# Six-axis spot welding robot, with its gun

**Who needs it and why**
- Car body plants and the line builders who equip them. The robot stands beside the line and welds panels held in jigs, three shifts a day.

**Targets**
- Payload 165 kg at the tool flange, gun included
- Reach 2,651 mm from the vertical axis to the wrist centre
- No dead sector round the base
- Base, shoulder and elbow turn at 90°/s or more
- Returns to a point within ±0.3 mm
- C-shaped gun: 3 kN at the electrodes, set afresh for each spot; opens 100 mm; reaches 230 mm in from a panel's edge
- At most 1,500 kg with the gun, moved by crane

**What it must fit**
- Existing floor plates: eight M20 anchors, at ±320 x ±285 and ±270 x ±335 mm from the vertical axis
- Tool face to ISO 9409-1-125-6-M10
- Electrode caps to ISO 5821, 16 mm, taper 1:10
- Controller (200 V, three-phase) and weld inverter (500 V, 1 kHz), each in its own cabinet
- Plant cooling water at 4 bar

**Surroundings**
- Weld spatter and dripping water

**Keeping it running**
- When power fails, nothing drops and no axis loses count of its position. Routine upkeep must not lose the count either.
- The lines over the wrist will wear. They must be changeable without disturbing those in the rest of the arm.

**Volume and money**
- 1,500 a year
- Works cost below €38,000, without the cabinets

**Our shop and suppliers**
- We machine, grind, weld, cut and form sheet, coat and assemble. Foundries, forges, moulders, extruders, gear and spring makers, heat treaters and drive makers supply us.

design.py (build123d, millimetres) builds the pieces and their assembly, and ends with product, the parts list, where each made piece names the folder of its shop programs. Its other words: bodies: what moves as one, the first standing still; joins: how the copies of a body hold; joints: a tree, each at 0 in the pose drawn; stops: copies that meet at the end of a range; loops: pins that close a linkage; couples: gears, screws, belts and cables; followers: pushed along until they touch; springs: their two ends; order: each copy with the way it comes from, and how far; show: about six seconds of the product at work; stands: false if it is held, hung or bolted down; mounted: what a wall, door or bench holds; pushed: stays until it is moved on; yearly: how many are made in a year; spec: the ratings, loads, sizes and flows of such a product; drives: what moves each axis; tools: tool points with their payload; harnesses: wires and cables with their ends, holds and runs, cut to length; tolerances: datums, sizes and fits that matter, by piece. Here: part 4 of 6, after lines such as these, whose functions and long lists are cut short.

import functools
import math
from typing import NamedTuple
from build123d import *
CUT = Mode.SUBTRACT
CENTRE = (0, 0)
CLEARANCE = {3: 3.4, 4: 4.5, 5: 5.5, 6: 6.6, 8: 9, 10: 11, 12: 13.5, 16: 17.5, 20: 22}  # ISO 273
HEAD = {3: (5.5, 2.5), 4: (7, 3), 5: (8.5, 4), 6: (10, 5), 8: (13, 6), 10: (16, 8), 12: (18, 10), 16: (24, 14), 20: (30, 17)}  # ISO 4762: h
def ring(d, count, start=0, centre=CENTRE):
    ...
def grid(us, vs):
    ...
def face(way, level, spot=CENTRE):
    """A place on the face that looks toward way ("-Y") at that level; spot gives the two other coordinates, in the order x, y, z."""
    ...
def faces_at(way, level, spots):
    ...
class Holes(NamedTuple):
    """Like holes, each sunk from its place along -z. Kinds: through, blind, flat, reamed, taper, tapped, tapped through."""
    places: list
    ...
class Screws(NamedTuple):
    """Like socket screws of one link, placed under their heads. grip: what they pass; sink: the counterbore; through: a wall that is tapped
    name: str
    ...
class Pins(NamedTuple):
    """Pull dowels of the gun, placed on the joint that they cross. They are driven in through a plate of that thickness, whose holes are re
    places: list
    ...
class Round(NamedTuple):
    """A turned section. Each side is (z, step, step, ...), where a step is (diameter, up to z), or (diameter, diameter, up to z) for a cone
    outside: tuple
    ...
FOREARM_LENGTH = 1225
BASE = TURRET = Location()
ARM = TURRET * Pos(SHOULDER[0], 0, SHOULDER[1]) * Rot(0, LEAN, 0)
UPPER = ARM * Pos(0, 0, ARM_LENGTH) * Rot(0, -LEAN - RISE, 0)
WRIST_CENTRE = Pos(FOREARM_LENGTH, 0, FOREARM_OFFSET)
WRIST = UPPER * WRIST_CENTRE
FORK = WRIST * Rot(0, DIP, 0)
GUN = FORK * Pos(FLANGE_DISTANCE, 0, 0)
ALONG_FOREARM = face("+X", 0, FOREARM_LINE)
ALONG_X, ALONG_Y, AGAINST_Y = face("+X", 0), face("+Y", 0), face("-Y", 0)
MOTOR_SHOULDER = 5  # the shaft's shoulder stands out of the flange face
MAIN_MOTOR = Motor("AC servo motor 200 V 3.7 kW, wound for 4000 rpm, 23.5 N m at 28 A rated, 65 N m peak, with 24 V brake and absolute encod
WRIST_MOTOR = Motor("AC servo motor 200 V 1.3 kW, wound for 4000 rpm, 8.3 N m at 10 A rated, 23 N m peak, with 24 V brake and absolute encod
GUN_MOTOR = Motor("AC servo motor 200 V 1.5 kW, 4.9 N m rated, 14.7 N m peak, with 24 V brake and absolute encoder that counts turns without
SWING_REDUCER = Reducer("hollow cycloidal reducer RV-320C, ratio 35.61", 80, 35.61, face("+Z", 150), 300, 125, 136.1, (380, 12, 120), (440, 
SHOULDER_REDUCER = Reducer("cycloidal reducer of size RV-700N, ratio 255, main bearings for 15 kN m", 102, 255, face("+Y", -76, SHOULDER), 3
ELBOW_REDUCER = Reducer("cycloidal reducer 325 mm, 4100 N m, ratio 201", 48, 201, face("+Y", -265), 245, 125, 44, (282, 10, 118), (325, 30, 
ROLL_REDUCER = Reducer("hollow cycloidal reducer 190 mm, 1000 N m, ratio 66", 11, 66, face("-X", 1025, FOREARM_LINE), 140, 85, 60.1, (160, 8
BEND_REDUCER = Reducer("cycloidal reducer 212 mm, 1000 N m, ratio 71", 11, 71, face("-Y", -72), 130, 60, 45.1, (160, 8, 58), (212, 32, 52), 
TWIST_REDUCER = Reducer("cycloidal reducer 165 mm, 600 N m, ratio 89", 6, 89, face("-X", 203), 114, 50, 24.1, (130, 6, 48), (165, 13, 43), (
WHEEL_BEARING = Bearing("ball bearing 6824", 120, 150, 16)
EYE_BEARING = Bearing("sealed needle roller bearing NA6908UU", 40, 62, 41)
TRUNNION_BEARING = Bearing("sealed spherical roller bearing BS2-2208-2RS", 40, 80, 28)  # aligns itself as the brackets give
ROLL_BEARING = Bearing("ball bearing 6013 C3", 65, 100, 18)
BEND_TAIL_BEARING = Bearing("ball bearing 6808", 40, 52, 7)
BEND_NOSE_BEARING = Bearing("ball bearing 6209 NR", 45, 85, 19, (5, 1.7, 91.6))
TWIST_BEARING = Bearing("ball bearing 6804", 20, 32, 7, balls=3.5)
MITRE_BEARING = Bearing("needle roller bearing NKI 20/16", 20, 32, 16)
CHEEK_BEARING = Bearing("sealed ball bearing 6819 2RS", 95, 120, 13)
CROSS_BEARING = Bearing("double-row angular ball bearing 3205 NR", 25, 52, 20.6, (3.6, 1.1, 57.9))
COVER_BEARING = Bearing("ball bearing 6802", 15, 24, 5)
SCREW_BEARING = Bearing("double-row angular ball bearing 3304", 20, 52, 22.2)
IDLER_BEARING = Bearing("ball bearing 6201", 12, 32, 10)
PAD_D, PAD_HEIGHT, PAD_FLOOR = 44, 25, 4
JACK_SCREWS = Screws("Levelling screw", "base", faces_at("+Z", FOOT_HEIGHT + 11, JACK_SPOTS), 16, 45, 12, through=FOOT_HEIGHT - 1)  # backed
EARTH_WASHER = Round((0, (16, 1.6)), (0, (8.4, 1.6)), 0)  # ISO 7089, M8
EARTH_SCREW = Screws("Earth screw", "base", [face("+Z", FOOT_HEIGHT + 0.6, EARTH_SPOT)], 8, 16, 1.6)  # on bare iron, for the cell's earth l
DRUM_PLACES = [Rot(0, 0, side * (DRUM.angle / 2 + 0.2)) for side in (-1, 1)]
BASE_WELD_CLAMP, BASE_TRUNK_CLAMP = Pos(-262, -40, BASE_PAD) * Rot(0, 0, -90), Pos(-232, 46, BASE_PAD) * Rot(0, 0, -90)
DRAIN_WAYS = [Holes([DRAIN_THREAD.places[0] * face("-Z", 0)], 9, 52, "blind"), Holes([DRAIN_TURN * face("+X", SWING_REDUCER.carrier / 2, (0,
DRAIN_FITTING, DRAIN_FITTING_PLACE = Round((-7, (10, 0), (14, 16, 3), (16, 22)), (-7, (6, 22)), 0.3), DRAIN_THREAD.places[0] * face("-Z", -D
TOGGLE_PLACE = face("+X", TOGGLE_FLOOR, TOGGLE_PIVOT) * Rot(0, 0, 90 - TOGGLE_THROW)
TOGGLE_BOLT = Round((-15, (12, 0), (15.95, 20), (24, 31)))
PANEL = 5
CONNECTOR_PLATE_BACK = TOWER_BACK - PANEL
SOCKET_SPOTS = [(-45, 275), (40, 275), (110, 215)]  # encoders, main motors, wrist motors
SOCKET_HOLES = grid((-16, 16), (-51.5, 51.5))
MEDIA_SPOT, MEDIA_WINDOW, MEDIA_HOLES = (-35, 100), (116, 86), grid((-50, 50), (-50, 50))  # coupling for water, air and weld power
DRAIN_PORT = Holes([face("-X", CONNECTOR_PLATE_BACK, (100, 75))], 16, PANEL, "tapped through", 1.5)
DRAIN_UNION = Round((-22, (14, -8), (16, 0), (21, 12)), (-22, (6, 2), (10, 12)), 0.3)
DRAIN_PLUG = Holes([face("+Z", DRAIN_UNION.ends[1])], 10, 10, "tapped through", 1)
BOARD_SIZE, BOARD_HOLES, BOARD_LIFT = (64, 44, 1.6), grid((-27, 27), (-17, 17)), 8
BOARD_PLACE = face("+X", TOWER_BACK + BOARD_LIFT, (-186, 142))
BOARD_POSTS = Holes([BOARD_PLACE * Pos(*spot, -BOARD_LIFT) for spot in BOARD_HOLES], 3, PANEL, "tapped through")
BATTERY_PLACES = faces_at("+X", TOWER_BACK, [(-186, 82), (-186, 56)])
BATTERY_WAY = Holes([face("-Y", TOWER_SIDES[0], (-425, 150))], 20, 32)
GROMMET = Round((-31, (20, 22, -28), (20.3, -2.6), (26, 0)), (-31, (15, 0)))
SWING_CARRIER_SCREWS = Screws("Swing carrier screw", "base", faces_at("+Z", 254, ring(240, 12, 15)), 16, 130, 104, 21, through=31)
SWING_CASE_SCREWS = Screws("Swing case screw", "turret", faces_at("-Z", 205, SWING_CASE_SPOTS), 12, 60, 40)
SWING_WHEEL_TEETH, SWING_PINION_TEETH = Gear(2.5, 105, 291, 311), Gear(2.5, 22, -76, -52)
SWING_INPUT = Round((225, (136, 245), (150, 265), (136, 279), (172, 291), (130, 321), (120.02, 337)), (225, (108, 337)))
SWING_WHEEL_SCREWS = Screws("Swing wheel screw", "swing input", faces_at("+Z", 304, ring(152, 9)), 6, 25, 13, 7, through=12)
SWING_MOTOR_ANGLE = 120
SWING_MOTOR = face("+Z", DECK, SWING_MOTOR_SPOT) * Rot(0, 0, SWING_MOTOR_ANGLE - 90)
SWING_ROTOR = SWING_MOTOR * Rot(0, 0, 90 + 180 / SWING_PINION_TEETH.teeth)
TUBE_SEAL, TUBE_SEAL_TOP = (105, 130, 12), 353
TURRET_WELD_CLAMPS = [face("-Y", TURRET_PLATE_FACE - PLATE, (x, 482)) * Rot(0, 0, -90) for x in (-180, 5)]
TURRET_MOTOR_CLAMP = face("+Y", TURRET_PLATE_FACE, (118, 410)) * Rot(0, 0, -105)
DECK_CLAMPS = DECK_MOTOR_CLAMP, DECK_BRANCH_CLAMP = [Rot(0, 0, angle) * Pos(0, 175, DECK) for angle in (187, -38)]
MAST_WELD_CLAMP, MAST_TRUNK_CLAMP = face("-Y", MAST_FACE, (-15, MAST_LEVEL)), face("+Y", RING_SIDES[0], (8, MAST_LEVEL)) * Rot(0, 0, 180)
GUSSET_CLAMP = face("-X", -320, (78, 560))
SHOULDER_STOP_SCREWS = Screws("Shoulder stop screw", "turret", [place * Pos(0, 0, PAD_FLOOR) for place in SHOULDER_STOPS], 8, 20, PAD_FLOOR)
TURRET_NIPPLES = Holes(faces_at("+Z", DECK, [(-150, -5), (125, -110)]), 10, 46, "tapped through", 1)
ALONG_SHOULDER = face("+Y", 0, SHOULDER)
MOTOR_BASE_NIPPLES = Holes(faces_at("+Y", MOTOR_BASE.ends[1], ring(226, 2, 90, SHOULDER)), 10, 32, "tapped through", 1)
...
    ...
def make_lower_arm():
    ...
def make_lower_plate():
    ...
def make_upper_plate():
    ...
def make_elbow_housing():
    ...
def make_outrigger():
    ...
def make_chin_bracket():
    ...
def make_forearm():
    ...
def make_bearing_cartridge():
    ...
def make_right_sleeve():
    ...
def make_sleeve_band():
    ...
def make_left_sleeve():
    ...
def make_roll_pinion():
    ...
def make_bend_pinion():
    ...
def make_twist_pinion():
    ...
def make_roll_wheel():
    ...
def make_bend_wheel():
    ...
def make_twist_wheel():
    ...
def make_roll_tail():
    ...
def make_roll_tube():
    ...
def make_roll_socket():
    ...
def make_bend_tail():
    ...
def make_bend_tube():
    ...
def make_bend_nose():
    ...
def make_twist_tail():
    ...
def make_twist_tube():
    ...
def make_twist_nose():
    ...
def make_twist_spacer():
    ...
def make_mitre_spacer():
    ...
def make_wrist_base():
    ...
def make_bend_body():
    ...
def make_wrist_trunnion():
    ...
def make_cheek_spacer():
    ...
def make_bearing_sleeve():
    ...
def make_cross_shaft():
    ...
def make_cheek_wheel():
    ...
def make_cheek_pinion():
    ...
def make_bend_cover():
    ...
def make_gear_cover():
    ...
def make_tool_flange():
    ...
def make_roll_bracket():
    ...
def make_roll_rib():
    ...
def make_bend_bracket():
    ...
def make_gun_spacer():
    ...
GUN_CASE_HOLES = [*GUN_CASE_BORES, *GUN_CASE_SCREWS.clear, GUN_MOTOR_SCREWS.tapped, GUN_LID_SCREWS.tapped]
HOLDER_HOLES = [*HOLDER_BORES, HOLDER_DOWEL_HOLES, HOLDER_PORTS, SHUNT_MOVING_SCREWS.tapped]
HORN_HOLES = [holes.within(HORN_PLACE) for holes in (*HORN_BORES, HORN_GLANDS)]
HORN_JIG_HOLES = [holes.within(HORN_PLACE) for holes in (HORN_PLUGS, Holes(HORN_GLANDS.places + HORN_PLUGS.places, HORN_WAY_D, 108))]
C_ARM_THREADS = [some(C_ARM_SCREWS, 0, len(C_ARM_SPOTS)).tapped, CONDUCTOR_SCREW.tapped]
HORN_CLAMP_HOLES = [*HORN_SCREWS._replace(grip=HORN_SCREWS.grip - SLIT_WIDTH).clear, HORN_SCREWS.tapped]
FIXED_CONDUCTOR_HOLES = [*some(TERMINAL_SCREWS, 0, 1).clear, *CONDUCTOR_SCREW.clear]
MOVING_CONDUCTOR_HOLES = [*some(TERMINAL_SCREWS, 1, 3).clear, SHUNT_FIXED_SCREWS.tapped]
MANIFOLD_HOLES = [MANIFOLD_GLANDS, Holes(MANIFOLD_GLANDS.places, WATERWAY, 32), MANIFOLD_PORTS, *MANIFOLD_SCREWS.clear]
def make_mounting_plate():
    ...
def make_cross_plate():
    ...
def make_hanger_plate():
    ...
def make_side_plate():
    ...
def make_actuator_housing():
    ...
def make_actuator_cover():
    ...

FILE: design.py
def make_ram_guide():
    return plate(RAM_GUIDE_OUTLINE, "Z", *RAM_GUIDE_ENDS, *RAM_GUIDE_BORES, *RAM_GUIDE_SCREWS.clear)


def make_ram_bush():
    return turned(RAM_BUSH)


def make_ram():
    return turned(RAM_TUBE, HOLDER_SCREW.tapped, RAM_DOWEL_HOLES, within=Pos(*RAM, 0))


def make_stop_rod():
    return turned(STOP_ROD)


def make_stop_rod_bush():
    return turned(STOP_ROD_BUSH)


def make_ram_cup():
    return turned(RAM_CUP, CUP_DOWEL_HOLES, within=Pos(*RAM, 0))


def make_holder_bush():
    return turned(HOLDER_BUSH)


def make_gun_case():
    with BuildPart() as case:
        pad(outline(GUN_CASE), "Z", ACTUATOR_ENDS[1], GUN_CASE_TOP)
        pad(outline(GUN_CASE_ROOM), "Z", GUN_CASE_FLOOR, GUN_CASE_TOP, CUT)
        drill(*GUN_CASE_HOLES)
    return case.part


def make_gun_lid():
    return plate(GUN_CASE, "Z", GUN_CASE_TOP, GUN_CASE_TOP + GUN_LID, *GUN_LID_SCREWS.clear)


def make_gun_wheel():
    return keyed_gear(GUN_WHEEL, GUN_WHEEL_TEETH, GUN_WHEEL_KEY)


def make_gun_idler():
    with BuildPart() as idler:
        turn(GUN_IDLER)
        hob(GUN_IDLER_TEETH)
    return idler.part


def make_idler_pin():
    return turned(IDLER_PIN, IDLER_SCREW.tapped, within=GUN_IDLER_PLACE)


def make_gun_pinion():
    return keyed_gear(GUN_PINION, GUN_PINION_TEETH, GUN_MOTOR.key)


def make_electrode_holder():
    return plate(HOLDER_OUTLINE, "Z", *HOLDER_ENDS, *HOLDER_HOLES)


def make_adapter():
    return turned(ADAPTER)


def make_upper_shank():
    return turned(UPPER_SHANK)


def make_lower_shank():
    return turned(LOWER_SHANK)


def make_electrode_cap():
    return turned(CAP)


def make_horn():
    return turned(HORN, *HORN_JIG_HOLES, *HORN_HOLES)


@functools.cache
def c_arm_casting():
    with BuildPart() as arm:
        for side in (-1, 1):
            pad(outline(C_ARM), "Y", 0, side * (C_ARM_HALF + 2), draft=2, crown=4)
            pad(outline(HORN_LUG), "Y", 0, side * (C_ARM_HALF + 2), draft=2, crown=2)
        spin(C_ARM_NOSE, HORN_PLACE)
    return arm.part


def make_c_arm():
    with BuildPart() as arm:
        add(c_arm_casting())
        machine(C_ARM_SEATS)
        for side in (-1, 1):
            pad(slot((side * (C_ARM_HALF + C_ARM_RUN_OUT / 2), C_ARM_CHEEK + 110), 220 + C_ARM_RUN_OUT, C_ARM_RUN_OUT, 90), "X", 340, 470, CUT)
        for width, floor in ((RECESS_WIDTH, RECESS_FLOOR), (CHANNEL_WIDTH, CHANNEL_FLOOR)):
            pad(ribbons(CHANNELS, width), "Y", floor, C_ARM_HALF + 3, CUT)
        drill(C_ARM_BORE, *C_ARM_THREADS, TANG_DOWEL_HOLES, *HORN_CLAMP_HOLES, *C_ARM_WAYS, FOOT_WAYS, C_ARM_FIXTURE_HOLES)
        pad(ribbons([SLIT], SLIT_SAW), "Y", -SLIT_WIDTH / 2, SLIT_WIDTH / 2, CUT)
    return arm.part


def make_channel_cover():
    with BuildPart() as cover:
        pad(ribbons(CHANNELS, RECESS_WIDTH - 0.3), "Y", RECESS_FLOOR, C_ARM_HALF)
    return cover.part


INSULATOR_HOLES = [Holes(faces_at("-Y", 0, spots), d, ACTUATOR_HALF - C_ARM_HALF) for spots, d in ((C_ARM_SPOTS, CLEARANCE[8]), (C_ARM_STATIONS, 16.5))]
PAD_LINER_HOLES = Holes(faces_at("+Z", PAD_LINER_THICKNESS, PAD_SPOTS), 12, PAD_LINER_THICKNESS)


def make_insulator():
    return plate(INSULATOR, "Y", 0, ACTUATOR_HALF - C_ARM_HALF, *INSULATOR_HOLES)


def make_insulating_bush():
    return turned(INSULATING_BUSH)


def make_dowel_bush():
    return turned(DOWEL_BUSH)


def make_pad_liner():
    return plate(PAD_LINER, "Z", 0, PAD_LINER_THICKNESS, PAD_LINER_HOLES)


def make_clamp_pad():
    return plate(CLAMP_PAD, "Z", 0, CLAMP_PAD_THICKNESS, Holes(faces_at("-Z", 0, PAD_SPOTS), CLEARANCE[8], CLAMP_PAD_THICKNESS))


def make_fixed_conductor():
    return plate(FIXED_CONDUCTOR, "Y", *FIXED_CONDUCTOR_SIDES, *FIXED_CONDUCTOR_HOLES)


def make_moving_conductor():
    return plate(MOVING_CONDUCTOR, "Y", *MOVING_CONDUCTOR_SIDES, *MOVING_CONDUCTOR_HOLES)


def make_shunt_plate():
    return plate(SHUNT_PLATE, "Z", 0, SHUNT_PLATE_THICKNESS, Holes(faces_at("-Z", 0, SHUNT_SPOTS), CLEARANCE[10], SHUNT_PLATE_THICKNESS))


def make_manifold():
    return plate(MANIFOLD, "Z", *MANIFOLD_ENDS, *MANIFOLD_HOLES)


# ---------------------------------------------------------------- bought parts and units


@functools.cache
def make_screw(size, length):
    head, key = HEAD[size]
    with BuildPart() as screw:
        spin([(0, -length), (size / 2 - 0.6, -length), (size / 2, 0.6 - length), (size / 2, 0), (head / 2, 0), (head / 2, 0.9 * size), (0.44 * head, size), (0, size)])
        pad(outline(ring(key / math.cos(math.radians(30)), 6)), "Z", 0.45 * size, size, CUT)
    return screw.part


def make_key(key):
    with BuildPart() as piece:
        pad(slot(CENTRE, key.length, key.width, 90), "X", 0, key.height)
    return piece.part


def tube(bore, d, start, end, edge=0.3):
    return Round((start, (d, end)), (start, (bore, end)), edge)


def race(bearing):
    return bearing.bore + 0.32 * (bearing.d - bearing.bore)


def ball_track(bearing, play=0):
    """The balls, as a collar on the inner ring."""
    start = (bearing.width - bearing.balls) / 2 - play
    return tube(race(bearing) - 2, (bearing.bore + bearing.d) / 2 + bearing.balls + 10 * play, start, bearing.width - start, 0)


@functools.cache
def make_inner_ring(bearing):
    with BuildPart() as inner:
        turn(tube(bearing.bore, race(bearing), 0, bearing.width))
        if bearing.balls:
            turn(ball_track(bearing))
    return inner.part


@functools.cache
def make_outer_ring(bearing):
    with BuildPart() as outer:
        turn(tube(race(bearing) + 0.1, bearing.d, 0, bearing.width))
        if bearing.balls:
            turn(ball_track(bearing, 0.05), mode=CUT)
        if bearing.snap_ring:
            seat, thickness, d = bearing.snap_ring
            turn(tube(bearing.d - 2, d, bearing.width - seat, bearing.width - seat + thickness, 0))
    return outer.part


def make_lip_seal(bore, d, width):
    """The lip is drawn free, half a millimetre into its shaft."""
    lip = bore / 2 - 0.5
    with BuildPart() as seal:
        spin([(lip, 0.15 * width), (bore / 2 + 1.5, 0.15 * width), (bore / 2 + 2, width - 2), (d / 2 - 1.5, width - 2), (d / 2 - 1.5, 0), (d / 2, 0), (d / 2, width), (bore / 2 + 1, width), (lip, 0.4 * width)])
    return seal.part


def make_sealing_ring(bore, d, width):
    """A slim seal or wiper without a spring. Its lip looks toward -z, and is drawn free."""
    shaft, seat = bore / 2, d / 2
    with BuildPart() as seal:
        spin([(shaft - 0.3, 0.3), (shaft + 0.7, 0.3), (shaft + 1.3, width / 2), (seat - 1, width / 2), (seat - 1, 0), (seat + 0.05, 0), (seat + 0.05, width), (shaft + 0.5, width), (shaft - 0.3, 1.3)])
    return seal.part


def make_locknut(size):
    _, d, width = LOCKNUTS[size]
    with BuildPart() as nut:
        turn(tube(size, d, 0, width, 0.5))
        with PolarLocations(d / 2, 4):
            Box(4, 5, 3 * width, mode=CUT)
    return nut.part


SET_SCREW = (5, 6)  # size, length


def set_screw_hole(bore, hub, back):
    """In a mitre gear's hub, a quarter turn from the keyway."""
    return Holes([face("+Y", hub / 2, (0, back - 5))], SET_SCREW[0], (hub - bore) / 2 + 1, "tapped through")


def set_screw_place(bore, hub, back):
    return set_screw_hole(bore, hub, back).places[0] * Pos(0, 0, SET_SCREW[1] - (hub - bore) / 2)


def make_set_screw(size, length):
    with BuildPart() as screw:
        turn(Round((-length, (size, 0))))
        pad(outline(ring(size / 2 / math.cos(math.radians(30)), 6)), "Z", -0.4 * size, 0, CUT)
    return screw.part


def make_thin_nut():
    with BuildPart() as nut:
        pad(outline(ring(24 / math.cos(math.radians(30)), 6)), "Z", 0, 8)
        pad(discs(JACK_SCREWS.size), "Z", 0, 8, CUT)
    return nut.part


def make_mitre_gear(module, teeth, face_width, bore, hub, back, key):
    """Apex at the origin, hub toward +z, a tooth and the keyway on +x."""
    cone = module * teeth / math.sqrt(2)
    small = 1 - face_width / cone

    def corner(share, height):
        return share * (cone + height) / math.sqrt(2), share * (cone - height) / math.sqrt(2)

    heel, toe = corner(1, -2.6 * module), corner(small, -1.6 * module)
    gap = tooth_gap(module, teeth * math.sqrt(2), 0.1 * module)
    back_cone = Plane((0, 0, cone * math.sqrt(2)), x_dir=(1, 0, -1), z_dir=(1, 0, 1))
    space = Solid.make_loft([scale(back_cone * gap, share, about=(0, 0, 0)).wire() for share in (small - 0.05, 1.05)], ruled=True)
    with BuildPart() as gear:
        spin([(bore / 2, toe[1]), toe, corner(small, module), corner(1, module), heel, (hub / 2, heel[1]), (hub / 2, back), (bore / 2, back)])
        keyway(key, 0, back)
        drill(set_screw_hole(bore, hub, back))
        with PolarLocations(0, teeth, 180 / teeth):
            add(space, mode=CUT)
    return gear.part


def motor_flats(motor, side):
    """A square with its corners cut back past the screws."""
    relief = (motor.circle / 2 - HEAD[motor.screw][0] / 2 - 2) * math.sqrt(2) - side / 2
    quarter = [(side / 2, -relief, 3), (side / 2, relief, 3)]
    return outline([(x * math.cos(a) - y * math.sin(a), x * math.sin(a) + y * math.cos(a), r) for a in (k * math.pi / 2 for k in range(4)) for x, y, r in quarter])


@functools.cache
def make_stator(motor):
    """Flange, ribbed frame with winding and bearings, and the power socket."""
    flange, end, *_ = motor.stack
    half, (mouth, _, level) = motor.side / 2, motor.sockets[0]
    with BuildPart() as stator:
        pad(oblong(-half, half, -half, half, 0.12 * motor.side), "Z", 0, flange)
        pad(motor_flats(motor, motor.side - 2), "Z", flange, end)
        turn(Round((-3.5, (motor.pilot - 0.02, 1))))
        with PolarLocations(half, 4):
            with Locations(*[(0, k * 0.09 * motor.side, (flange + end) / 2) for k in (-1, 0, 1)]):
                Box(8, 0.035 * motor.side, end - flange - 20, mode=CUT)
        foot = motor.plug / 2 + 7.5
        pad(oblong(-foot, foot, level - foot, level + foot, 3), "X", half - 6, half + 6)
        pad(discs(motor.plug + 4, (0, level)), "X", half, mouth)
        turn(Round((-4, (motor.shaft + 7.06, flange + 8), (0.52 * motor.side + 2, end - 16), (motor.shaft + 0.06, end)), edge=0), mode=CUT)
        drill(Holes(motor.screws(Location()), CLEARANCE[motor.screw], flange))
    return stator.part


def rotor_thread(motor):
    return Holes([face("-Z", -motor.shaft_length)], motor.centre_screw, 3 * motor.centre_screw, "tapped")


@functools.cache
def make_rotor(motor):
    flange, end, brake, _ = motor.stack
    steps = (motor.shaft, -MOTOR_SHOULDER), (motor.shaft + 7, flange + 8.1), (0.52 * motor.side, end - 16.1), (motor.shaft, brake), (10, brake + 20)
    return turned(Round((-motor.shaft_length, *steps)), rotor_thread(motor), keys=[motor.key])


@functools.cache
def make_brake(motor):
    _, start, end, _ = motor.stack
    with BuildPart() as brake:
        pad(motor_flats(motor, motor.side - 8), "Z", start, end, crown=2)
        pad(discs(motor.shaft + 1), "Z", start, end, CUT)
    return brake.part


@functools.cache
def make_encoder(motor):
    *_, start, end = motor.stack
    mouth, _, level = motor.sockets[1]
    with BuildPart() as encoder:
        pad(discs(0.72 * motor.side), "Z", start, end, crown=6)
        pad(discs(21, (0, level)), "X", 20, mouth)
        pad(discs(11), "Z", start, start + 22, CUT)
        pad(discs(motor.shaft + 1), "Z", start, start + 1, CUT)
    return encoder.part


def main_bearing(reducer):
    """Outside diameter and width of a reducer's two angular-contact bearings."""
    return reducer.carrier + round(0.65 * (reducer.body[0] - reducer.carrier)), round(0.18 * reducer.length)


REDUCER_SEAL = 7


def main_bearing_levels(reducer):
    return reducer.body[1] + REDUCER_SEAL, reducer.body[2] - main_bearing(reducer)[1]


def main_bearing_places(reducer):
    return [reducer.place * Pos(0, 0, z) for z in main_bearing_levels(reducer)]


def ball_row(reducer, level, play=0):
    """The balls of a main bearing, as a collar on the carrier."""
    d, width = main_bearing(reducer)
    return tube(reducer.carrier - 2, (reducer.carrier + d) / 2 + 10 * play, level + width / 4 - play, level + 3 * width / 4 + play, 0)


def make_main_bearing(reducer):
    d, width = main_bearing(reducer)
    with BuildPart() as outer:
        turn(tube(reducer.carrier + 0.04, d, 0, width))
        turn(ball_row(reducer, 0, play=0.03), mode=CUT)
    return outer.part


def make_reducer_seal(reducer):
    return make_lip_seal(reducer.carrier, main_bearing(reducer)[0], REDUCER_SEAL)


O_RING_CORD, O_RING_GLAND = 2, (2.8, 1.55)  # groove: width, depth


def o_ring_place(reducer):
    """In the case's spigot, beside the flange."""
    z = reducer.flange[1] - 3.5 if reducer is BEND_REDUCER else reducer.flange[2] + 2.8
    return reducer.place * Pos(0, 0, z)


def o_ring_bore(reducer):
    return reducer.body[0] - 2 * O_RING_GLAND[1]


def make_o_ring(bore, cord=O_RING_CORD):
    with BuildPart() as o_ring:
        Torus((bore + cord) / 2, cord / 2)
    return o_ring.part


def make_case(reducer, *holes):
    """The pin ring of a reducer, with its flange."""
    (body, start, end), (flange, first, last), (race_d, width) = reducer.body, reducer.flange, main_bearing(reducer)
    gland = (reducer.place.inverse() * o_ring_place(reducer)).position.Z
    with BuildPart() as case:
        turn(Round((start, (body - 0.02, first), (flange, last), (body - 0.02, end)), (start, (race_d, start + REDUCER_SEAL + width), (reducer.carrier + 1, end - width), (race_d, end))))
        turn(tube(o_ring_bore(reducer), body + 1, gland - O_RING_GLAND[0] / 2, gland + O_RING_GLAND[0] / 2, 0), mode=CUT)
        drill(*holes, within=reducer.place)
    return case.part


def make_carrier(reducer, *holes):
    """Output flange, cranks and lobed discs of a reducer, as one body."""
    with BuildPart() as carrier:
        turn(tube(reducer.bore, reducer.carrier - 0.02, 0, reducer.length, 0.8))
        for level in main_bearing_levels(reducer):
            turn(ball_row(reducer, level))
        if reducer.chamber:
            pad(discs(reducer.chamber[0]), "Z", *reducer.chamber[1:], CUT)
        drill(*holes, within=reducer.place)
    return carrier.part


def make_input_gear(screw):
    """It reaches from the motor's shaft through the carrier to the planet gears."""
    socket = INPUT_TIP + screw.grip
    end = socket + MAIN_MOTOR.shaft_length - MOTOR_SHOULDER
    with BuildPart() as gear:
        turn(Round((INPUT_TIP, (42, INPUT_TIP + 20), (30, socket - 10), (42, end)), (INPUT_TIP, (9, socket), (MAIN_MOTOR.shaft, end))))
        keyway(MAIN_MOTOR.key, socket, end)
    return gear.part


@functools.cache
def make_clamp(clamp):
    with BuildPart() as saddle:
        pad(slot(CENTRE, clamp.span + 18, 18), "Z", 0, clamp.foot)
        pad(discs(clamp.bore + 8, (0, clamp.height)), "Y", -clamp.width / 2, clamp.width / 2, rounded=1.5)
        pad(oblong(-0.4 * clamp.bore, 0.4 * clamp.bore, 0, clamp.height), "Y", -9, 9)
        pad(discs(clamp.bore, (0, clamp.height)), "Y", -clamp.width, clamp.width, CUT)
        drill(Holes(clamp.screws(Location()), CLEARANCE[6], clamp.foot))
    return saddle.part


def make_stop_pad():
    return turned(Round((-PAD_FLOOR, (PAD_D, PAD_HEIGHT - PAD_FLOOR)), (-PAD_FLOOR, (CLEARANCE[8], 0), (15, PAD_HEIGHT - PAD_FLOOR)), 1))


def make_toggle_bolt():
    with BuildPart() as bolt:
        turn(TOGGLE_BOLT)
        pad(outline(ring(9.2, 6)), "Z", TOGGLE_BOLT.ends[1] - 6, TOGGLE_BOLT.ends[1], CUT)
    return bolt.part


def make_pull_dowel():
    top = Pins.length - Pins.sunk
    return turned(Round((-Pins.sunk, (Pins.d + 0.01, top)), (-Pins.sunk, (0, top - 10), (5, top)), 0.8))


def make_edge_trim():
    with BuildPart() as trim:
        spin(EDGE_TRIM)
    return trim.part


def make_nipple():
    with BuildPart() as nipple:
        turn(Round((-6, (10, 0), (7, 6), (7, 4.5, 9), (4.5, 6.5, 11), (6.5, 4, 14))))
        pad(outline(ring(12.7, 6)), "Z", 0, 4)
    return nipple.part


FITTING_LENGTH = 20


def make_fitting():
    with BuildPart() as fitting:
        turn(Round((-5, (8, 0), (11, 13, 3), (13, FITTING_LENGTH)), (-5, (WATERWAY, 4), (6, FITTING_LENGTH)), 0.3))
        pad(outline(ring(5.8, 6)), "Z", 0, 4, CUT)  # a key turns it from inside
    return fitting.part


def make_drain_fitting():
    with BuildPart() as fitting:
        turn(DRAIN_FITTING)
        pad(outline(ring(19.6, 6)), "Z", 3, 10)
    return fitting.part


def make_drain_union():
    with BuildPart() as union:
        turn(DRAIN_UNION)
        pad(outline(ring(25.4, 6)), "Z", 2, 10)
        drill(DRAIN_PLUG)
    return union.part


def make_water_tube(section):
    """Its tip is cut at 45 degrees, so that the cap can't shut it."""
    with BuildPart() as water_tube:
        turn(section)
        split(bisect_by=Plane((-2, 0, section.ends[0]), z_dir=(-1, 0, 1)))
    return water_tube.part


def make_socket():
    with BuildPart() as socket:
        pad(oblong(-21.5, 21.5, -57, 57, 4), "X", 0, -5)
        pad(oblong(-20, 20, -45, 45, 4), "X", -5, -29)
        pad(oblong(-17, 17, -42, 42, 2), "X", -14, -29, CUT)
        pad(oblong(-17, 17, -42, 42, 3), "X", 0, PANEL + 9)
        drill(Holes(faces_at("-X", -5, SOCKET_HOLES), 4.5, 5))
    return socket.part


def make_media_coupling():
    with BuildPart() as coupling:
        pad(oblong(-64, 64, -57, 57, 6), "X", 0, -7)
        pad(oblong(-56, 56, -41, 41, 4), "X", 0, PANEL + 11)
        pad(discs(20, *grid((-44, -20), (-24, 0)), (-32, 24)), "X", -7, -40)
        pad(discs(46, (26, -12)), "X", -7, -44)
        pad(discs(24, (8, 27), (40, 27)), "X", -7, -30)
        drill(Holes(faces_at("-X", -7, MEDIA_HOLES), 5.5, 7))
    return coupling.part


def make_junction_socket():
    half, (foot, top, _) = JUNCTION_SIDE / 2, JUNCTION_LEVELS
    with BuildPart() as socket:
        pad(oblong(-half - 19, half + 19, -half, half, 6), "Z", 0, foot)
        pad(oblong(-half, half, -half, half, 6), "Z", foot, top)
        drill(*JUNCTION_SCREWS.clear, JUNCTION_PLUG_SCREWS.tapped, within=JUNCTION_PLACE)
    return socket.part


def make_junction_plug():
    half = JUNCTION_SIDE / 2 + 1
    with BuildPart() as plug:
        pad(oblong(-half, half, -half, half, 7), "Z", *JUNCTION_LEVELS[1:], crown=2)
        drill(*JUNCTION_PLUG_SCREWS.clear, within=JUNCTION_PLACE)
    return plug.part


def make_battery():
    with BuildPart() as battery:
        pad(slot(CENTRE, 76, 10), "Z", 0, 3)
        pad(oblong(-28, 28, -9, 9, 3), "Z", 0, 18, crown=2.5)
        drill(Holes(faces_at("+Z", 3, [(-33, 0), (33, 0)]), 3.4, 3))
    return battery.part


def make_board_post():
    with BuildPart() as post:
        pad(outline(ring(6.3, 6)), "Z", 0, BOARD_LIFT)
        pad(discs(3), "Z", -PANEL, 0)
        pad(discs(3), "Z", 2, BOARD_LIFT, CUT)
    return post.part


TRANSFORMER_THREADS = [TRANSFORMER_SCREWS.tapped, TERMINAL_SCREWS.tapped, MANIFOLD_SCREWS.tapped, GUN_CLAMP_SCREWS.tapped]

def make_transformer():
    back, front, bottom, top = TRANSFORMER
    with BuildPart() as transformer:
        pad(oblong(back, front, -GUN_HALF, GUN_HALF, 6), "Z", bottom, 95)
        pad(oblong(back + 22, front - 4, -62, 62, 10), "Z", 95, top, crown=5)
        pad(oblong(*TERMINAL_BOX[:2], -52, 52, 5), "Z", top, TERMINAL_BOX[2], crown=3)
        pad(oblong(TERMINAL_BOX[0] - 1, TERMINAL_BOX[1] + 1, -53, 53, 6), "Z", TERMINAL_BOX[2] - 8, TERMINAL_BOX[2] - 4)  # the rim of its lid, and the lid's screws
        pad(discs(8, *grid((TERMINAL_BOX[0] + 8, TERMINAL_BOX[1] - 8), (-44, 44))), "Z", TERMINAL_BOX[2], TERMINAL_BOX[2] + 3, crown=1)
        pad(oblong(*WELD_SOCKET), "X", TERMINAL_BOX[1], TERMINAL_BOX[1] + 8)
        drill(*TRANSFORMER_THREADS, Holes(faces_at("-Z", bottom, WATER_PORTS), 6, 20, "blind"))
    return transformer.part


def make_shunt():
    with BuildPart() as shunt:
        fold(SHUNT)
        drill(*SHUNT_FIXED_SCREWS.clear, *SHUNT_MOVING_SCREWS.clear)
    return shunt.part


# ---------------------------------------------------------------- assembly

FRAMES = {"base": BASE, "turret": TURRET, "swing input": TURRET, "swing rotor": TURRET, "shoulder rotor": TURRET, "can": BALANCER, "rod": ROD, "lower arm": ARM,
          "upper arm": UPPER, "elbow rotor": UPPER, "roll rotor": UPPER, "bend rotor": UPPER, "twist rotor": UPPER,
          "wrist": WRIST, "fork": FORK, "gun": GUN, "gun rotor": GUN, "ram": GUN}
ALL_SCREWS = [value for value in list(globals().values()) if isinstance(value, Screws)]
FOREARM = UPPER * ALONG_FOREARM
REDUCERS = {"Swing": (TURRET, SWING_REDUCER), "Shoulder": (TURRET, SHOULDER_REDUCER), "Elbow": (UPPER, ELBOW_REDUCER),
            "Roll": (UPPER, ROLL_REDUCER), "Bend": (FORK, BEND_REDUCER), "Twist": (FORK, TWIST_REDUCER)}
MAIN_MOTORS = [TURRET * SWING_MOTOR, TURRET * SHOULDER_MOTOR, UPPER * ELBOW_MOTOR]
MAIN_ROTORS = [TURRET * SWING_ROTOR, *MAIN_MOTORS[1:]]
SHOULDER_CARRIER_THREADS = SHOULDER_CARRIER_SCREWS.tapped.within(ARM.inverse() * TURRET)
ELBOW_CARRIER_THREADS = ELBOW_CARRIER_SCREWS.tapped.within(ARM.inverse() * UPPER)
TWIST_CARRIER_THREADS = FLANGE_SCREWS.tapped.within(GUN.inverse() * FORK)
TWIST_CARRIER_DOWEL_HOLES = [dowel_hole(place).within(GUN.inverse() * FORK) for place in CARRIER_DOWELS]

# shafts are clocked so that a tooth of each mitre gear meets a gap of its mate
BEND_NOSE_PLACE, TWIST_NOSE_PLACE = (FOREARM * Rot(0, 0, 180 / mitre[1]) for mitre in (BEND_MITRE, TWIST_MITRE))
AT_WRIST_CENTRE = face("-Z", FOREARM_LENGTH)
TWIST_INPUT_PLACE = FORK * TWIST_REDUCER.place * Rot(0, 0, 180 / TWIST_MITRE[1] + CHEEK_PINION_CLOCK)
BEND_MITRES = [BEND_NOSE_PLACE * AT_WRIST_CENTRE, WRIST * AGAINST_Y]
TWIST_MITRES = [TWIST_NOSE_PLACE * AT_WRIST_CENTRE, WRIST * ALONG_Y, FORK * CHEEK_PINION_PLACE, TWIST_INPUT_PLACE * face("-Z", TWIST_INPUT.outside[-2][1] + TWIST_MITRE[-1])]
SET_SCREWS = [gear * set_screw_place(*mitre[3:]) for gears, mitre in ((BEND_MITRES, BEND_MITRE), (TWIST_MITRES, TWIST_MITRE)) for gear in gears]
BALL_SCREW_PLACE, GUN_IDLER_AT = GUN * GUN_TRAIN, GUN * GUN_IDLER_PLACE * Rot(0, 0, 180 / GUN_IDLER_TEETH.teeth)
BEARING_PLACES = {
    WHEEL_BEARING: [TURRET * Pos(0, 0, 321)], TRUNNION_BEARING: [TURRET * place * Pos(0, 0, TRUNNION_FLOOR) for place in TRUNNION_PLACES],
    EYE_BEARING: [ARM * LINK_PLACE * Pos(0, 0, LINK_SPACER.ends[1])], ROLL_BEARING: [FOREARM * Pos(0, 0, ROLL_BEARING_AT)],
    BEND_TAIL_BEARING: [FOREARM * Pos(0, 0, 279)], BEND_NOSE_BEARING: [FOREARM * face("-Z", 1163)], TWIST_BEARING: [FOREARM * Pos(0, 0, z) for z in (TWIST_WHEEL.ends[1], TWIST_BEARING_AT)],
    MITRE_BEARING: [FOREARM * Pos(0, 0, MITRE_BEARING_AT)], CHEEK_BEARING: [WRIST * face("+Y", CHEEK_BEARING_AT)], CROSS_BEARING: [WRIST * face("+Y", CROSS_BEARING_AT), FORK * face("+Y", CROSS_BEARING_AT, CROSS)],
    COVER_BEARING: [FORK * face("+Y", 109, spot) for spot in (CENTRE, CROSS)], SCREW_BEARING: [GUN * face("+Z", THRUST_BEARING_AT, RAM)], IDLER_BEARING: [GUN_IDLER_AT * Pos(0, 0, 235)]}
KEY_6_PLACES, KEY_6_TWIN_PLACES = ([shaft * place for shaft, key in keys for place in key.places] for keys in (
    [(UPPER * ROLL_SHAFT, ROLL_WHEEL_KEY), (UPPER * BEND_SHAFT, BEND_WHEEL_KEY), (BEND_NOSE_PLACE, BEND_NOSE_KEY), (WRIST * BEND_REDUCER.place, BEND_INPUT_KEY), (WRIST * ALONG_Y, CHEEK_WHEEL_KEY), (BALL_SCREW_PLACE, GUN_WHEEL_KEY)],
    [(UPPER * TWIST_SHAFT, TWIST_WHEEL_KEY), (TWIST_NOSE_PLACE, TWIST_NOSE_KEY), (WRIST * ALONG_Y, CROSS_MITRE_KEY), (FORK * CHEEK_PINION_PLACE, CROSS_MITRE_KEY), (TWIST_INPUT_PLACE, TWIST_INPUT_KEY)]))
DOWELS = [UPPER * FOREARM_DOWEL, *[GUN * place for place in (FLANGE_DOWEL, *CARRIER_DOWELS)]]
TRUNK_CLAMPS = [BASE_TRUNK_CLAMP, TURRET * MAST_TRUNK_CLAMP]
RAISED_CLAMPS = [*[ARM * place for place in ARM_WELD_CLAMPS], WRIST * WRIST_CLAMP]
WELD_CLAMPS = [BASE_WELD_CLAMP, *[TURRET * place for place in (MAST_WELD_CLAMP, GUSSET_CLAMP, *TURRET_WELD_CLAMPS)], *RAISED_CLAMPS[:2], UPPER * OUTRIGGER_WELD_CLAMP, UPPER * CHIN_WELD_CLAMP,
               FOREARM * FOREARM_CLAMP, WRIST * LOOP_CLAMP, RAISED_CLAMPS[2], FORK * FORK_CLAMP, GUN * SPACER_CLAMP, GUN * GUN_CLAMP]
MOTOR_CLAMPS = [TURRET * DECK_MOTOR_CLAMP, TURRET * TURRET_MOTOR_CLAMP, *[ARM * place for place in ARM_MOTOR_CLAMPS], UPPER * OUTRIGGER_MOTOR_CLAMP, UPPER * CHIN_MOTOR_CLAMP]
NIPPLES = [frame * place for frame, holes in ((TURRET, TURRET_NIPPLES), (TURRET, MOTOR_BASE_NIPPLES), (ARM, ARM_NIPPLES), (UPPER, GEAR_CASE_NIPPLE), (FORK, BEND_COVER_NIPPLE),
                                              (ARM * LINK_PLACE, LINK_NIPPLE)) for place in holes.places]
PLUGS = [frame * place for frame, holes in ((UPPER, ELBOW_PLUG), (UPPER, GEAR_CASE_PLUG), (FOREARM, FOREARM_PLUGS), (FORK, BEND_COVER_PLUG), (WRIST, WRIST_PLUG), (FORK, FORK_PLUGS),
                                            (DRAIN_PORT.places[0], DRAIN_PLUG)) for place in holes.places]
FITTINGS = [GUN * place for ports in (MANIFOLD_PORTS, C_ARM_PORTS, HOLDER_PORTS) for place in ports.places]
PULL_DOWELS = [GUN * place for pins in (ACTUATOR_PINS, CROSS_PLATE_PINS, HANGER_FRONT_PINS, MOUNTING_PINS, HANGER_REAR_PINS) for place in pins.places]
SPRING_WASHERS = [GUN * place * Pos(0, 0, -SPRING_WASHER.ends[1]) for screws in (TERMINAL_SCREWS, CONDUCTOR_SCREW, SHUNT_FIXED_SCREWS, SHUNT_MOVING_SCREWS) for place in screws.places]
SMALL_SPRING_WASHERS = [GUN * place * Pos(0, 0, -SMALL_SPRING_WASHER.ends[1]) for place in C_ARM_SCREWS.places + HOLDER_SCREW.places]
STOP_PADS = [FRAMES[screws.link] * place for screws in (SHOULDER_STOP_SCREWS, ELBOW_STOP_SCREWS) for place in screws.places]


def copies(piece, places, frame=Location()):
    return [frame * place * piece for place in places]


def screwed(screws):
    return copies(make_screw(screws.size, screws.length), screws.places, FRAMES[screws.link])


if __name__ == "__main__":
    assembly = Compound(children=[
        BASE * make_base(),  # Base-1
        *copies(make_drum_half(), DRUM_PLACES),  # Drum half
        BASE * make_drum_strap(),  # Drum strap-1
        BASE * make_stop_block(),  # Stop block-1
        TOGGLE_PLACE * make_stop_toggle(),  # Stop toggle-1
        TOGGLE_PLACE * make_toggle_bolt(),  # Toggle bolt-1
        BASE * make_connector_plate(),  # Connector plate-1
        *copies(make_socket(), [Pos(CONNECTOR_PLATE_BACK, *spot) for spot in SOCKET_SPOTS]),  # Socket
        Pos(CONNECTOR_PLATE_BACK, *MEDIA_SPOT) * make_media_coupling(),  # Media coupling-1
        BASE * make_battery_box(),  # Battery box-1
        BOARD_PLACE * make_battery_board(),  # Battery board-1
        *copies(make_board_post(), BOARD_POSTS.places),  # Board post
        *copies(make_battery(), BATTERY_PLACES),  # Battery
        BASE * make_cable_tube(),  # Cable tube-1
        BASE * make_tube_rim(),  # Tube rim-1
        DRAIN_FITTING_PLACE * make_drain_fitting(),  # Drain fitting-1
        DRAIN_PORT.places[0] * make_drain_union(),  # Drain union-1
        *copies(make_thin_nut(), JACK_SCREWS.tapped.places),  # Levelling nut
        EARTH_SCREW.tapped.places[0] * turned(EARTH_WASHER),  # Earth washer-1
        BATTERY_WAY.places[0] * turned(GROMMET),  # Grommet-1
        Pos(0, 0, TUBE_SEAL_TOP - TUBE_SEAL[2]) * make_lip_seal(*TUBE_SEAL),  # Tube seal-1
        TURRET * SWING_REDUCER.place * make_case(SWING_REDUCER, *SWING_CASE_SCREWS.clear),  # Swing case-1
        BASE * SWING_REDUCER.place * make_carrier(SWING_REDUCER, *SWING_CARRIER_SCREWS.clear, *DRAIN_WAYS),  # Swing carrier-1
        *copies(make_main_bearing(SWING_REDUCER), main_bearing_places(SWING_REDUCER), TURRET),  # Swing main bearing
        TURRET * SWING_REDUCER.place * Pos(0, 0, SWING_REDUCER.body[1]) * make_reducer_seal(SWING_REDUCER),  # Swing seal-1
        TURRET * o_ring_place(SWING_REDUCER) * make_o_ring(o_ring_bore(SWING_REDUCER)),  # Swing O ring-1
        TURRET * Rot(0, 0, SWING_MOTOR_ANGLE) * turned(SWING_INPUT, SWING_WHEEL_SCREWS.tapped),  # Swing input-1
        TURRET * Rot(0, 0, SWING_MOTOR_ANGLE) * make_swing_wheel(),  # Swing wheel-1
        TURRET * SWING_ROTOR * make_swing_pinion(),  # Swing pinion-1
        TURRET * SWING_ROTOR * Pos(0, 0, SWING_PINION_TEETH.start) * make_large_washer(),  # Large washer-1
        *copies(make_inner_ring(WHEEL_BEARING), BEARING_PLACES[WHEEL_BEARING]),  # Wheel bearing inner
        *copies(make_outer_ring(WHEEL_BEARING), BEARING_PLACES[WHEEL_BEARING]),  # Wheel bearing outer
        TURRET * make_turret(),  # Turret-1
        TURRET * make_turret_plate(),  # Turret plate-1
        TURRET * make_cable_mast(),  # Cable mast-1
        TURRET * ALONG_SHOULDER * make_motor_base(),  # Motor base-1
        *copies(make_stator(MAIN_MOTOR), MAIN_MOTORS),  # Main stator
        *copies(make_rotor(MAIN_MOTOR), MAIN_ROTORS),  # Main rotor
        *copies(make_brake(MAIN_MOTOR), MAIN_MOTORS),  # Main brake
        *copies(make_encoder(MAIN_MOTOR), MAIN_MOTORS),  # Main encoder
        TURRET * SHOULDER_REDUCER.place * make_case(SHOULDER_REDUCER, *SHOULDER_CASE_SCREWS.clear),  # Shoulder case-1
        TURRET * SHOULDER_REDUCER.place * make_carrier(SHOULDER_REDUCER, SHOULDER_CARRIER_THREADS),  # Shoulder carrier-1
        *copies(make_main_bearing(SHOULDER_REDUCER), main_bearing_places(SHOULDER_REDUCER), TURRET),  # Shoulder main bearing
        TURRET * SHOULDER_REDUCER.place * Pos(0, 0, SHOULDER_REDUCER.body[1]) * make_reducer_seal(SHOULDER_REDUCER),  # Shoulder seal-1
        TURRET * o_ring_place(SHOULDER_REDUCER) * make_o_ring(o_ring_bore(SHOULDER_REDUCER)),  # Shoulder O ring-1
        TURRET * SHOULDER_REDUCER.place * Rot(0, 0, 180) * make_input_gear(SHOULDER_INPUT_SCREW),  # Shoulder input-1
        BALANCER * make_balancer_can(),  # Balancer can-1
        BALANCER * make_front_plate(),  # Front plate-1
        BALANCER * make_guide_ring(),  # Guide ring-1
        BALANCER * make_tail_cap(),  # Tail cap-1
        BALANCER * make_guide_tube(),  # Guide tube-1
        *copies(make_inner_ring(TRUNNION_BEARING), BEARING_PLACES[TRUNNION_BEARING]),  # Trunnion bearing inner
        *copies(make_outer_ring(TRUNNION_BEARING), BEARING_PLACES[TRUNNION_BEARING]),  # Trunnion bearing outer
        *copies(make_trunnion_pin(), TRUNNION_PLACES, TURRET),  # Trunnion pin
        ROD * make_piston(),  # Piston-1
        ROD * make_piston_bush(),  # Piston bush-1
        ROD * make_rod_tube(),  # Rod tube-1
        ROD * make_rod_plug(),  # Rod plug-1
        ROD * make_rod_eye(),  # Rod eye-1
        ROD * Pos(0, 0, PISTON_FACE) * make_outer_spring(),  # Outer spring-1
        ROD * Pos(0, 0, PISTON_FACE) * make_inner_spring(),  # Inner spring-1
        *copies(make_inner_ring(EYE_BEARING), BEARING_PLACES[EYE_BEARING]),  # Eye bearing inner
        *copies(make_outer_ring(EYE_BEARING), BEARING_PLACES[EYE_BEARING]),  # Eye bearing outer
        ARM * LINK_PLACE * make_link_pin(),  # Link pin-1
        ARM * LINK_PLACE * make_link_spacer(),  # Link spacer-1
        ARM * make_lower_arm(),  # Lower arm-1
        ARM * make_lower_plate(),  # Lower plate-1
        ARM * make_upper_plate(),  # Upper plate-1
        UPPER * ELBOW_REDUCER.place * make_case(ELBOW_REDUCER, *ELBOW_CASE_SCREWS.clear),  # Elbow case-1
        UPPER * ELBOW_REDUCER.place * make_carrier(ELBOW_REDUCER, ELBOW_CARRIER_THREADS),  # Elbow carrier-1
        *copies(make_main_bearing(ELBOW_REDUCER), main_bearing_places(ELBOW_REDUCER), UPPER),  # Elbow main bearing
        UPPER * ELBOW_REDUCER.place * Pos(0, 0, ELBOW_REDUCER.body[1]) * make_reducer_seal(ELBOW_REDUCER),  # Elbow seal-1
        UPPER * o_ring_place(ELBOW_REDUCER) * make_o_ring(o_ring_bore(ELBOW_REDUCER)),  # Elbow O ring-1
        UPPER * ELBOW_REDUCER.place * Rot(0, 0, 90) * make_input_gear(ELBOW_INPUT_SCREW),  # Elbow input-1
        UPPER * make_elbow_housing(),  # Elbow housing-1
        UPPER * OUTRIGGER_PLACE * make_outrigger(),  # Outrigger-1
        UPPER * make_chin_bracket(),  # Chin bracket-1
        UPPER * JUNCTION_PLACE * make_junction_socket(),  # Junction socket-1
        UPPER * JUNCTION_PLACE * make_junction_plug(),  # Junction plug-1
        *copies(make_stator(WRIST_MOTOR), WRIST_MOTORS, UPPER),  # Wrist stator
        *copies(make_rotor(WRIST_MOTOR), WRIST_ROTORS, UPPER),  # Wrist rotor
        *copies(make_brake(WRIST_MOTOR), WRIST_MOTORS, UPPER),  # Wrist brake
        *copies(make_encoder(WRIST_MOTOR), WRIST_MOTORS, UPPER),  # Wrist encoder
        UPPER * ROLL_ROTOR * make_roll_pinion(),  # Roll pinion-1
        UPPER * BEND_ROTOR * make_bend_pinion(),  # Bend pinion-1
        UPPER * TWIST_ROTOR * make_twist_pinion(),  # Twist pinion-1
        *copies(make_small_washer(), [FRAMES[s.link] * s.places[0] for s in (ROLL_PINION_SCREW, BEND_PINION_SCREW, TWIST_PINION_SCREW, GUN_PINION_SCREW)]),  # Small washer
        FOREARM * make_forearm(),  # Forearm-1
        FOREARM * make_bearing_cartridge(),  # Bearing cartridge-1
        UPPER * SLEEVE_PLACES[0] * make_right_sleeve(),  # Right sleeve-1
        UPPER * SLEEVE_PLACES[1] * make_left_sleeve(),  # Left sleeve-1
        *copies(make_sleeve_band(), BAND_PLACES, UPPER),  # Sleeve band
        FOREARM * make_edge_trim(),  # Edge trim-1
        UPPER * ROLL_SHAFT * make_roll_wheel(),  # Roll wheel-1
        UPPER * ROLL_SHAFT * make_roll_tail(),  # Roll tail-1
        FOREARM * make_roll_tube(),  # Roll tube-1
        FOREARM * make_roll_socket(),  # Roll socket-1
        FOREARM * face("-Z", ROLL_TEETH.start) * make_locknut(65),  # Locknut M65-1
        FOREARM * Pos(0, 0, 345) * make_lip_seal(*ROLL_SEAL),  # Shaft seal-1
        FOREARM * face("-Z", SOCKET_SEAL_AT + SOCKET_SEAL[2]) * make_lip_seal(*SOCKET_SEAL),  # Socket seal-1
        *copies(make_inner_ring(ROLL_BEARING), BEARING_PLACES[ROLL_BEARING]),  # Roll bearing inner

        *copies(make_outer_ring(ROLL_BEARING), BEARING_PLACES[ROLL_BEARING]),  # Roll bearing outer
        UPPER * BEND_SHAFT * make_bend_wheel(),  # Bend wheel-1
        UPPER * BEND_SHAFT * make_bend_tail(),  # Bend tail-1
        FOREARM * make_bend_tube(),  # Bend tube-1
        BEND_NOSE_PLACE * make_bend_nose(),  # Bend nose-1
        FOREARM * BEND_TAIL_SEAL_PLACE * make_sealing_ring(*BEND_TAIL_SEAL),  # Tail seal-1
        FOREARM * BEND_NOSE_SEAL_PLACE * make_lip_seal(*BEND_NOSE_SEAL),  # Nose seal-1
        FOREARM * face("-Z", BEND_TEETH.start) * make_locknut(40),  # Locknut M40-1
        *copies(make_inner_ring(BEND_TAIL_BEARING), BEARING_PLACES[BEND_TAIL_BEARING]),  # Tail bearing inner
        *copies(make_outer_ring(BEND_TAIL_BEARING), BEARING_PLACES[BEND_TAIL_BEARING]),  # Tail bearing outer
        *copies(make_inner_ring(BEND_NOSE_BEARING), BEARING_PLACES[BEND_NOSE_BEARING]),  # Nose bearing inner
        *copies(make_outer_ring(BEND_NOSE_BEARING), BEARING_PLACES[BEND_NOSE_BEARING]),  # Nose bearing outer
        UPPER * TWIST_SHAFT * make_twist_wheel(),  # Twist wheel-1
        UPPER * TWIST_SHAFT * make_twist_tail(),  # Twist tail-1
        FOREARM * make_twist_tube(),  # Twist tube-1
        TWIST_NOSE_PLACE * make_twist_nose(),  # Twist nose-1
        *copies(make_sealing_ring(*TWIST_SHAFT_SEAL), TWIST_SHAFT_SEAL_PLACES, FOREARM),  # Inner seal
        FOREARM * make_twist_spacer(),  # Twist spacer-1
        FOREARM * make_mitre_spacer(),  # Mitre spacer-1
        FOREARM * face("-Z", TWIST_TEETH.start) * make_locknut(20),  # Locknut M20-1
        *copies(make_inner_ring(TWIST_BEARING), BEARING_PLACES[TWIST_BEARING]),  # Twist bearing inner
        *copies(make_outer_ring(TWIST_BEARING), BEARING_PLACES[TWIST_BEARING]),  # Twist bearing outer
        *copies(make_inner_ring(MITRE_BEARING), BEARING_PLACES[MITRE_BEARING]),  # Mitre bearing inner
        *copies(make_outer_ring(MITRE_BEARING), BEARING_PLACES[MITRE_BEARING]),  # Mitre bearing outer
        UPPER * ROLL_REDUCER.place * make_case(ROLL_REDUCER, *ROLL_CASE_SCREWS.clear),  # Roll case-1
        UPPER * ROLL_REDUCER.place * make_carrier(ROLL_REDUCER, *ROLL_CARRIER_SCREWS.within(WRIST_CENTRE.inverse()).clear),  # Roll carrier-1
        *copies(make_main_bearing(ROLL_REDUCER), main_bearing_places(ROLL_REDUCER), UPPER),  # Roll main bearing
        UPPER * ROLL_REDUCER.place * Pos(0, 0, ROLL_REDUCER.body[1]) * make_reducer_seal(ROLL_REDUCER),  # Roll seal-1
        UPPER * o_ring_place(ROLL_REDUCER) * make_o_ring(o_ring_bore(ROLL_REDUCER)),  # Roll O ring-1
        UPPER * ROLL_REDUCER.place * turned(ROLL_INPUT, keys=[ROLL_INPUT_KEY]),  # Roll input-1
        WRIST * make_wrist_base(),  # Wrist base-1
        WRIST * ALONG_Y * make_wrist_trunnion(),  # Wrist trunnion-1
        WRIST * ALONG_Y * make_cheek_spacer(),  # Cheek spacer-1
        WRIST * ALONG_X * make_bearing_sleeve(),  # Bearing sleeve-1
        WRIST * face("+X", sum(SLEEVE_GLAND[1:]) / 2) * make_o_ring(SLEEVE_GLAND[0]),  # Sleeve O ring-1
        WRIST * make_roll_bracket(),  # Roll bracket-1
        WRIST * make_roll_rib(),  # Roll rib-1
        *copies(make_mitre_gear(*BEND_MITRE, BEND_NOSE_KEY), BEND_MITRES),  # Bend mitre gear
        *copies(make_mitre_gear(*TWIST_MITRE, TWIST_NOSE_KEY), TWIST_MITRES),  # Twist mitre gear
        *copies(make_set_screw(*SET_SCREW), SET_SCREWS),  # Set screw
        FORK * BEND_REDUCER.place * make_case(BEND_REDUCER, *BEND_CASE_SCREWS.clear, BEND_COVER_SCREWS.tapped),  # Bend case-1
        WRIST * BEND_REDUCER.place * make_carrier(BEND_REDUCER, *BEND_CARRIER_SCREWS.clear),  # Bend carrier-1
        *copies(make_main_bearing(BEND_REDUCER), main_bearing_places(BEND_REDUCER), FORK),  # Bend main bearing
        FORK * BEND_REDUCER.place * Pos(0, 0, BEND_REDUCER.body[1]) * make_reducer_seal(BEND_REDUCER),  # Bend seal-1
        FORK * o_ring_place(BEND_REDUCER) * make_o_ring(o_ring_bore(BEND_REDUCER)),  # Bend O ring-1
        WRIST * BEND_REDUCER.place * turned(BEND_INPUT, keys=[BEND_INPUT_KEY]),  # Bend input-1
        FORK * make_bend_body(),  # Bend body-1
        FORK * AGAINST_Y * make_bend_cover(),  # Bend cover-1
        FORK * make_gear_cover(),  # Gear cover-1
        FORK * make_bend_bracket(),  # Bend bracket-1
        *copies(make_inner_ring(CHEEK_BEARING), BEARING_PLACES[CHEEK_BEARING]),  # Cheek bearing inner
        *copies(make_outer_ring(CHEEK_BEARING), BEARING_PLACES[CHEEK_BEARING]),  # Cheek bearing outer
        *copies(make_inner_ring(CROSS_BEARING), BEARING_PLACES[CROSS_BEARING]),  # Cross bearing inner
        *copies(make_outer_ring(CROSS_BEARING), BEARING_PLACES[CROSS_BEARING]),  # Cross bearing outer
        *copies(make_inner_ring(COVER_BEARING), BEARING_PLACES[COVER_BEARING]),  # Cover bearing inner
        *copies(make_outer_ring(COVER_BEARING), BEARING_PLACES[COVER_BEARING]),  # Cover bearing outer
        WRIST * ALONG_Y * make_cross_shaft(),  # Cross shaft-1
        WRIST * ALONG_Y * make_cheek_wheel(),  # Cheek wheel-1
        WRIST * face("+Y", CHEEK_WHEEL_TEETH.end) * make_locknut(25),  # Locknut M25-1
        FORK * CHEEK_PINION_PLACE * make_cheek_pinion(),  # Cheek pinion-1
        FORK * TWIST_REDUCER.place * make_case(TWIST_REDUCER, *TWIST_CASE_SCREWS.clear),  # Twist case-1
        FORK * TWIST_REDUCER.place * make_carrier(TWIST_REDUCER, TWIST_CARRIER_THREADS, *TWIST_CARRIER_DOWEL_HOLES),  # Twist carrier-1
        *copies(make_main_bearing(TWIST_REDUCER), main_bearing_places(TWIST_REDUCER), FORK),  # Twist main bearing
        FORK * TWIST_REDUCER.place * Pos(0, 0, TWIST_REDUCER.body[1]) * make_reducer_seal(TWIST_REDUCER),  # Twist seal-1
        FORK * o_ring_place(TWIST_REDUCER) * make_o_ring(o_ring_bore(TWIST_REDUCER)),  # Twist O ring-1
        TWIST_INPUT_PLACE * turned(TWIST_INPUT, keys=[TWIST_INPUT_KEY]),  # Twist input-1
        GUN * ALONG_X * make_tool_flange(),  # Tool flange-1
        GUN * SPACER_PLACE * make_gun_spacer(),  # Gun spacer-1
        GUN * make_mounting_plate(),  # Mounting plate-1
        *copies(make_hanger_plate(), [Pos(0, y, 0) for y in (-GUN_HALF - GUN_PLATE, GUN_HALF)], GUN),  # Hanger plate
        GUN * make_transformer(),  # Transformer-1
        GUN * make_cross_plate(),  # Cross plate-1
        *copies(make_side_plate(), [Pos(0, y, 0) for y in (-ACTUATOR_HALF - GUN_PLATE, ACTUATOR_HALF)], GUN),  # Side plate
        GUN * make_actuator_housing(),  # Actuator housing-1
        GUN * make_actuator_cover(),  # Actuator cover-1
        *copies(make_pull_dowel(), PULL_DOWELS),  # Pull dowel
        GUN * make_ram_guide(),  # Ram guide-1
        GUN * Pos(*RAM, 0) * make_ram_bush(),  # Ram bush-1
        GUN * Pos(*RAM, 0) * make_ram(),  # Ram-1
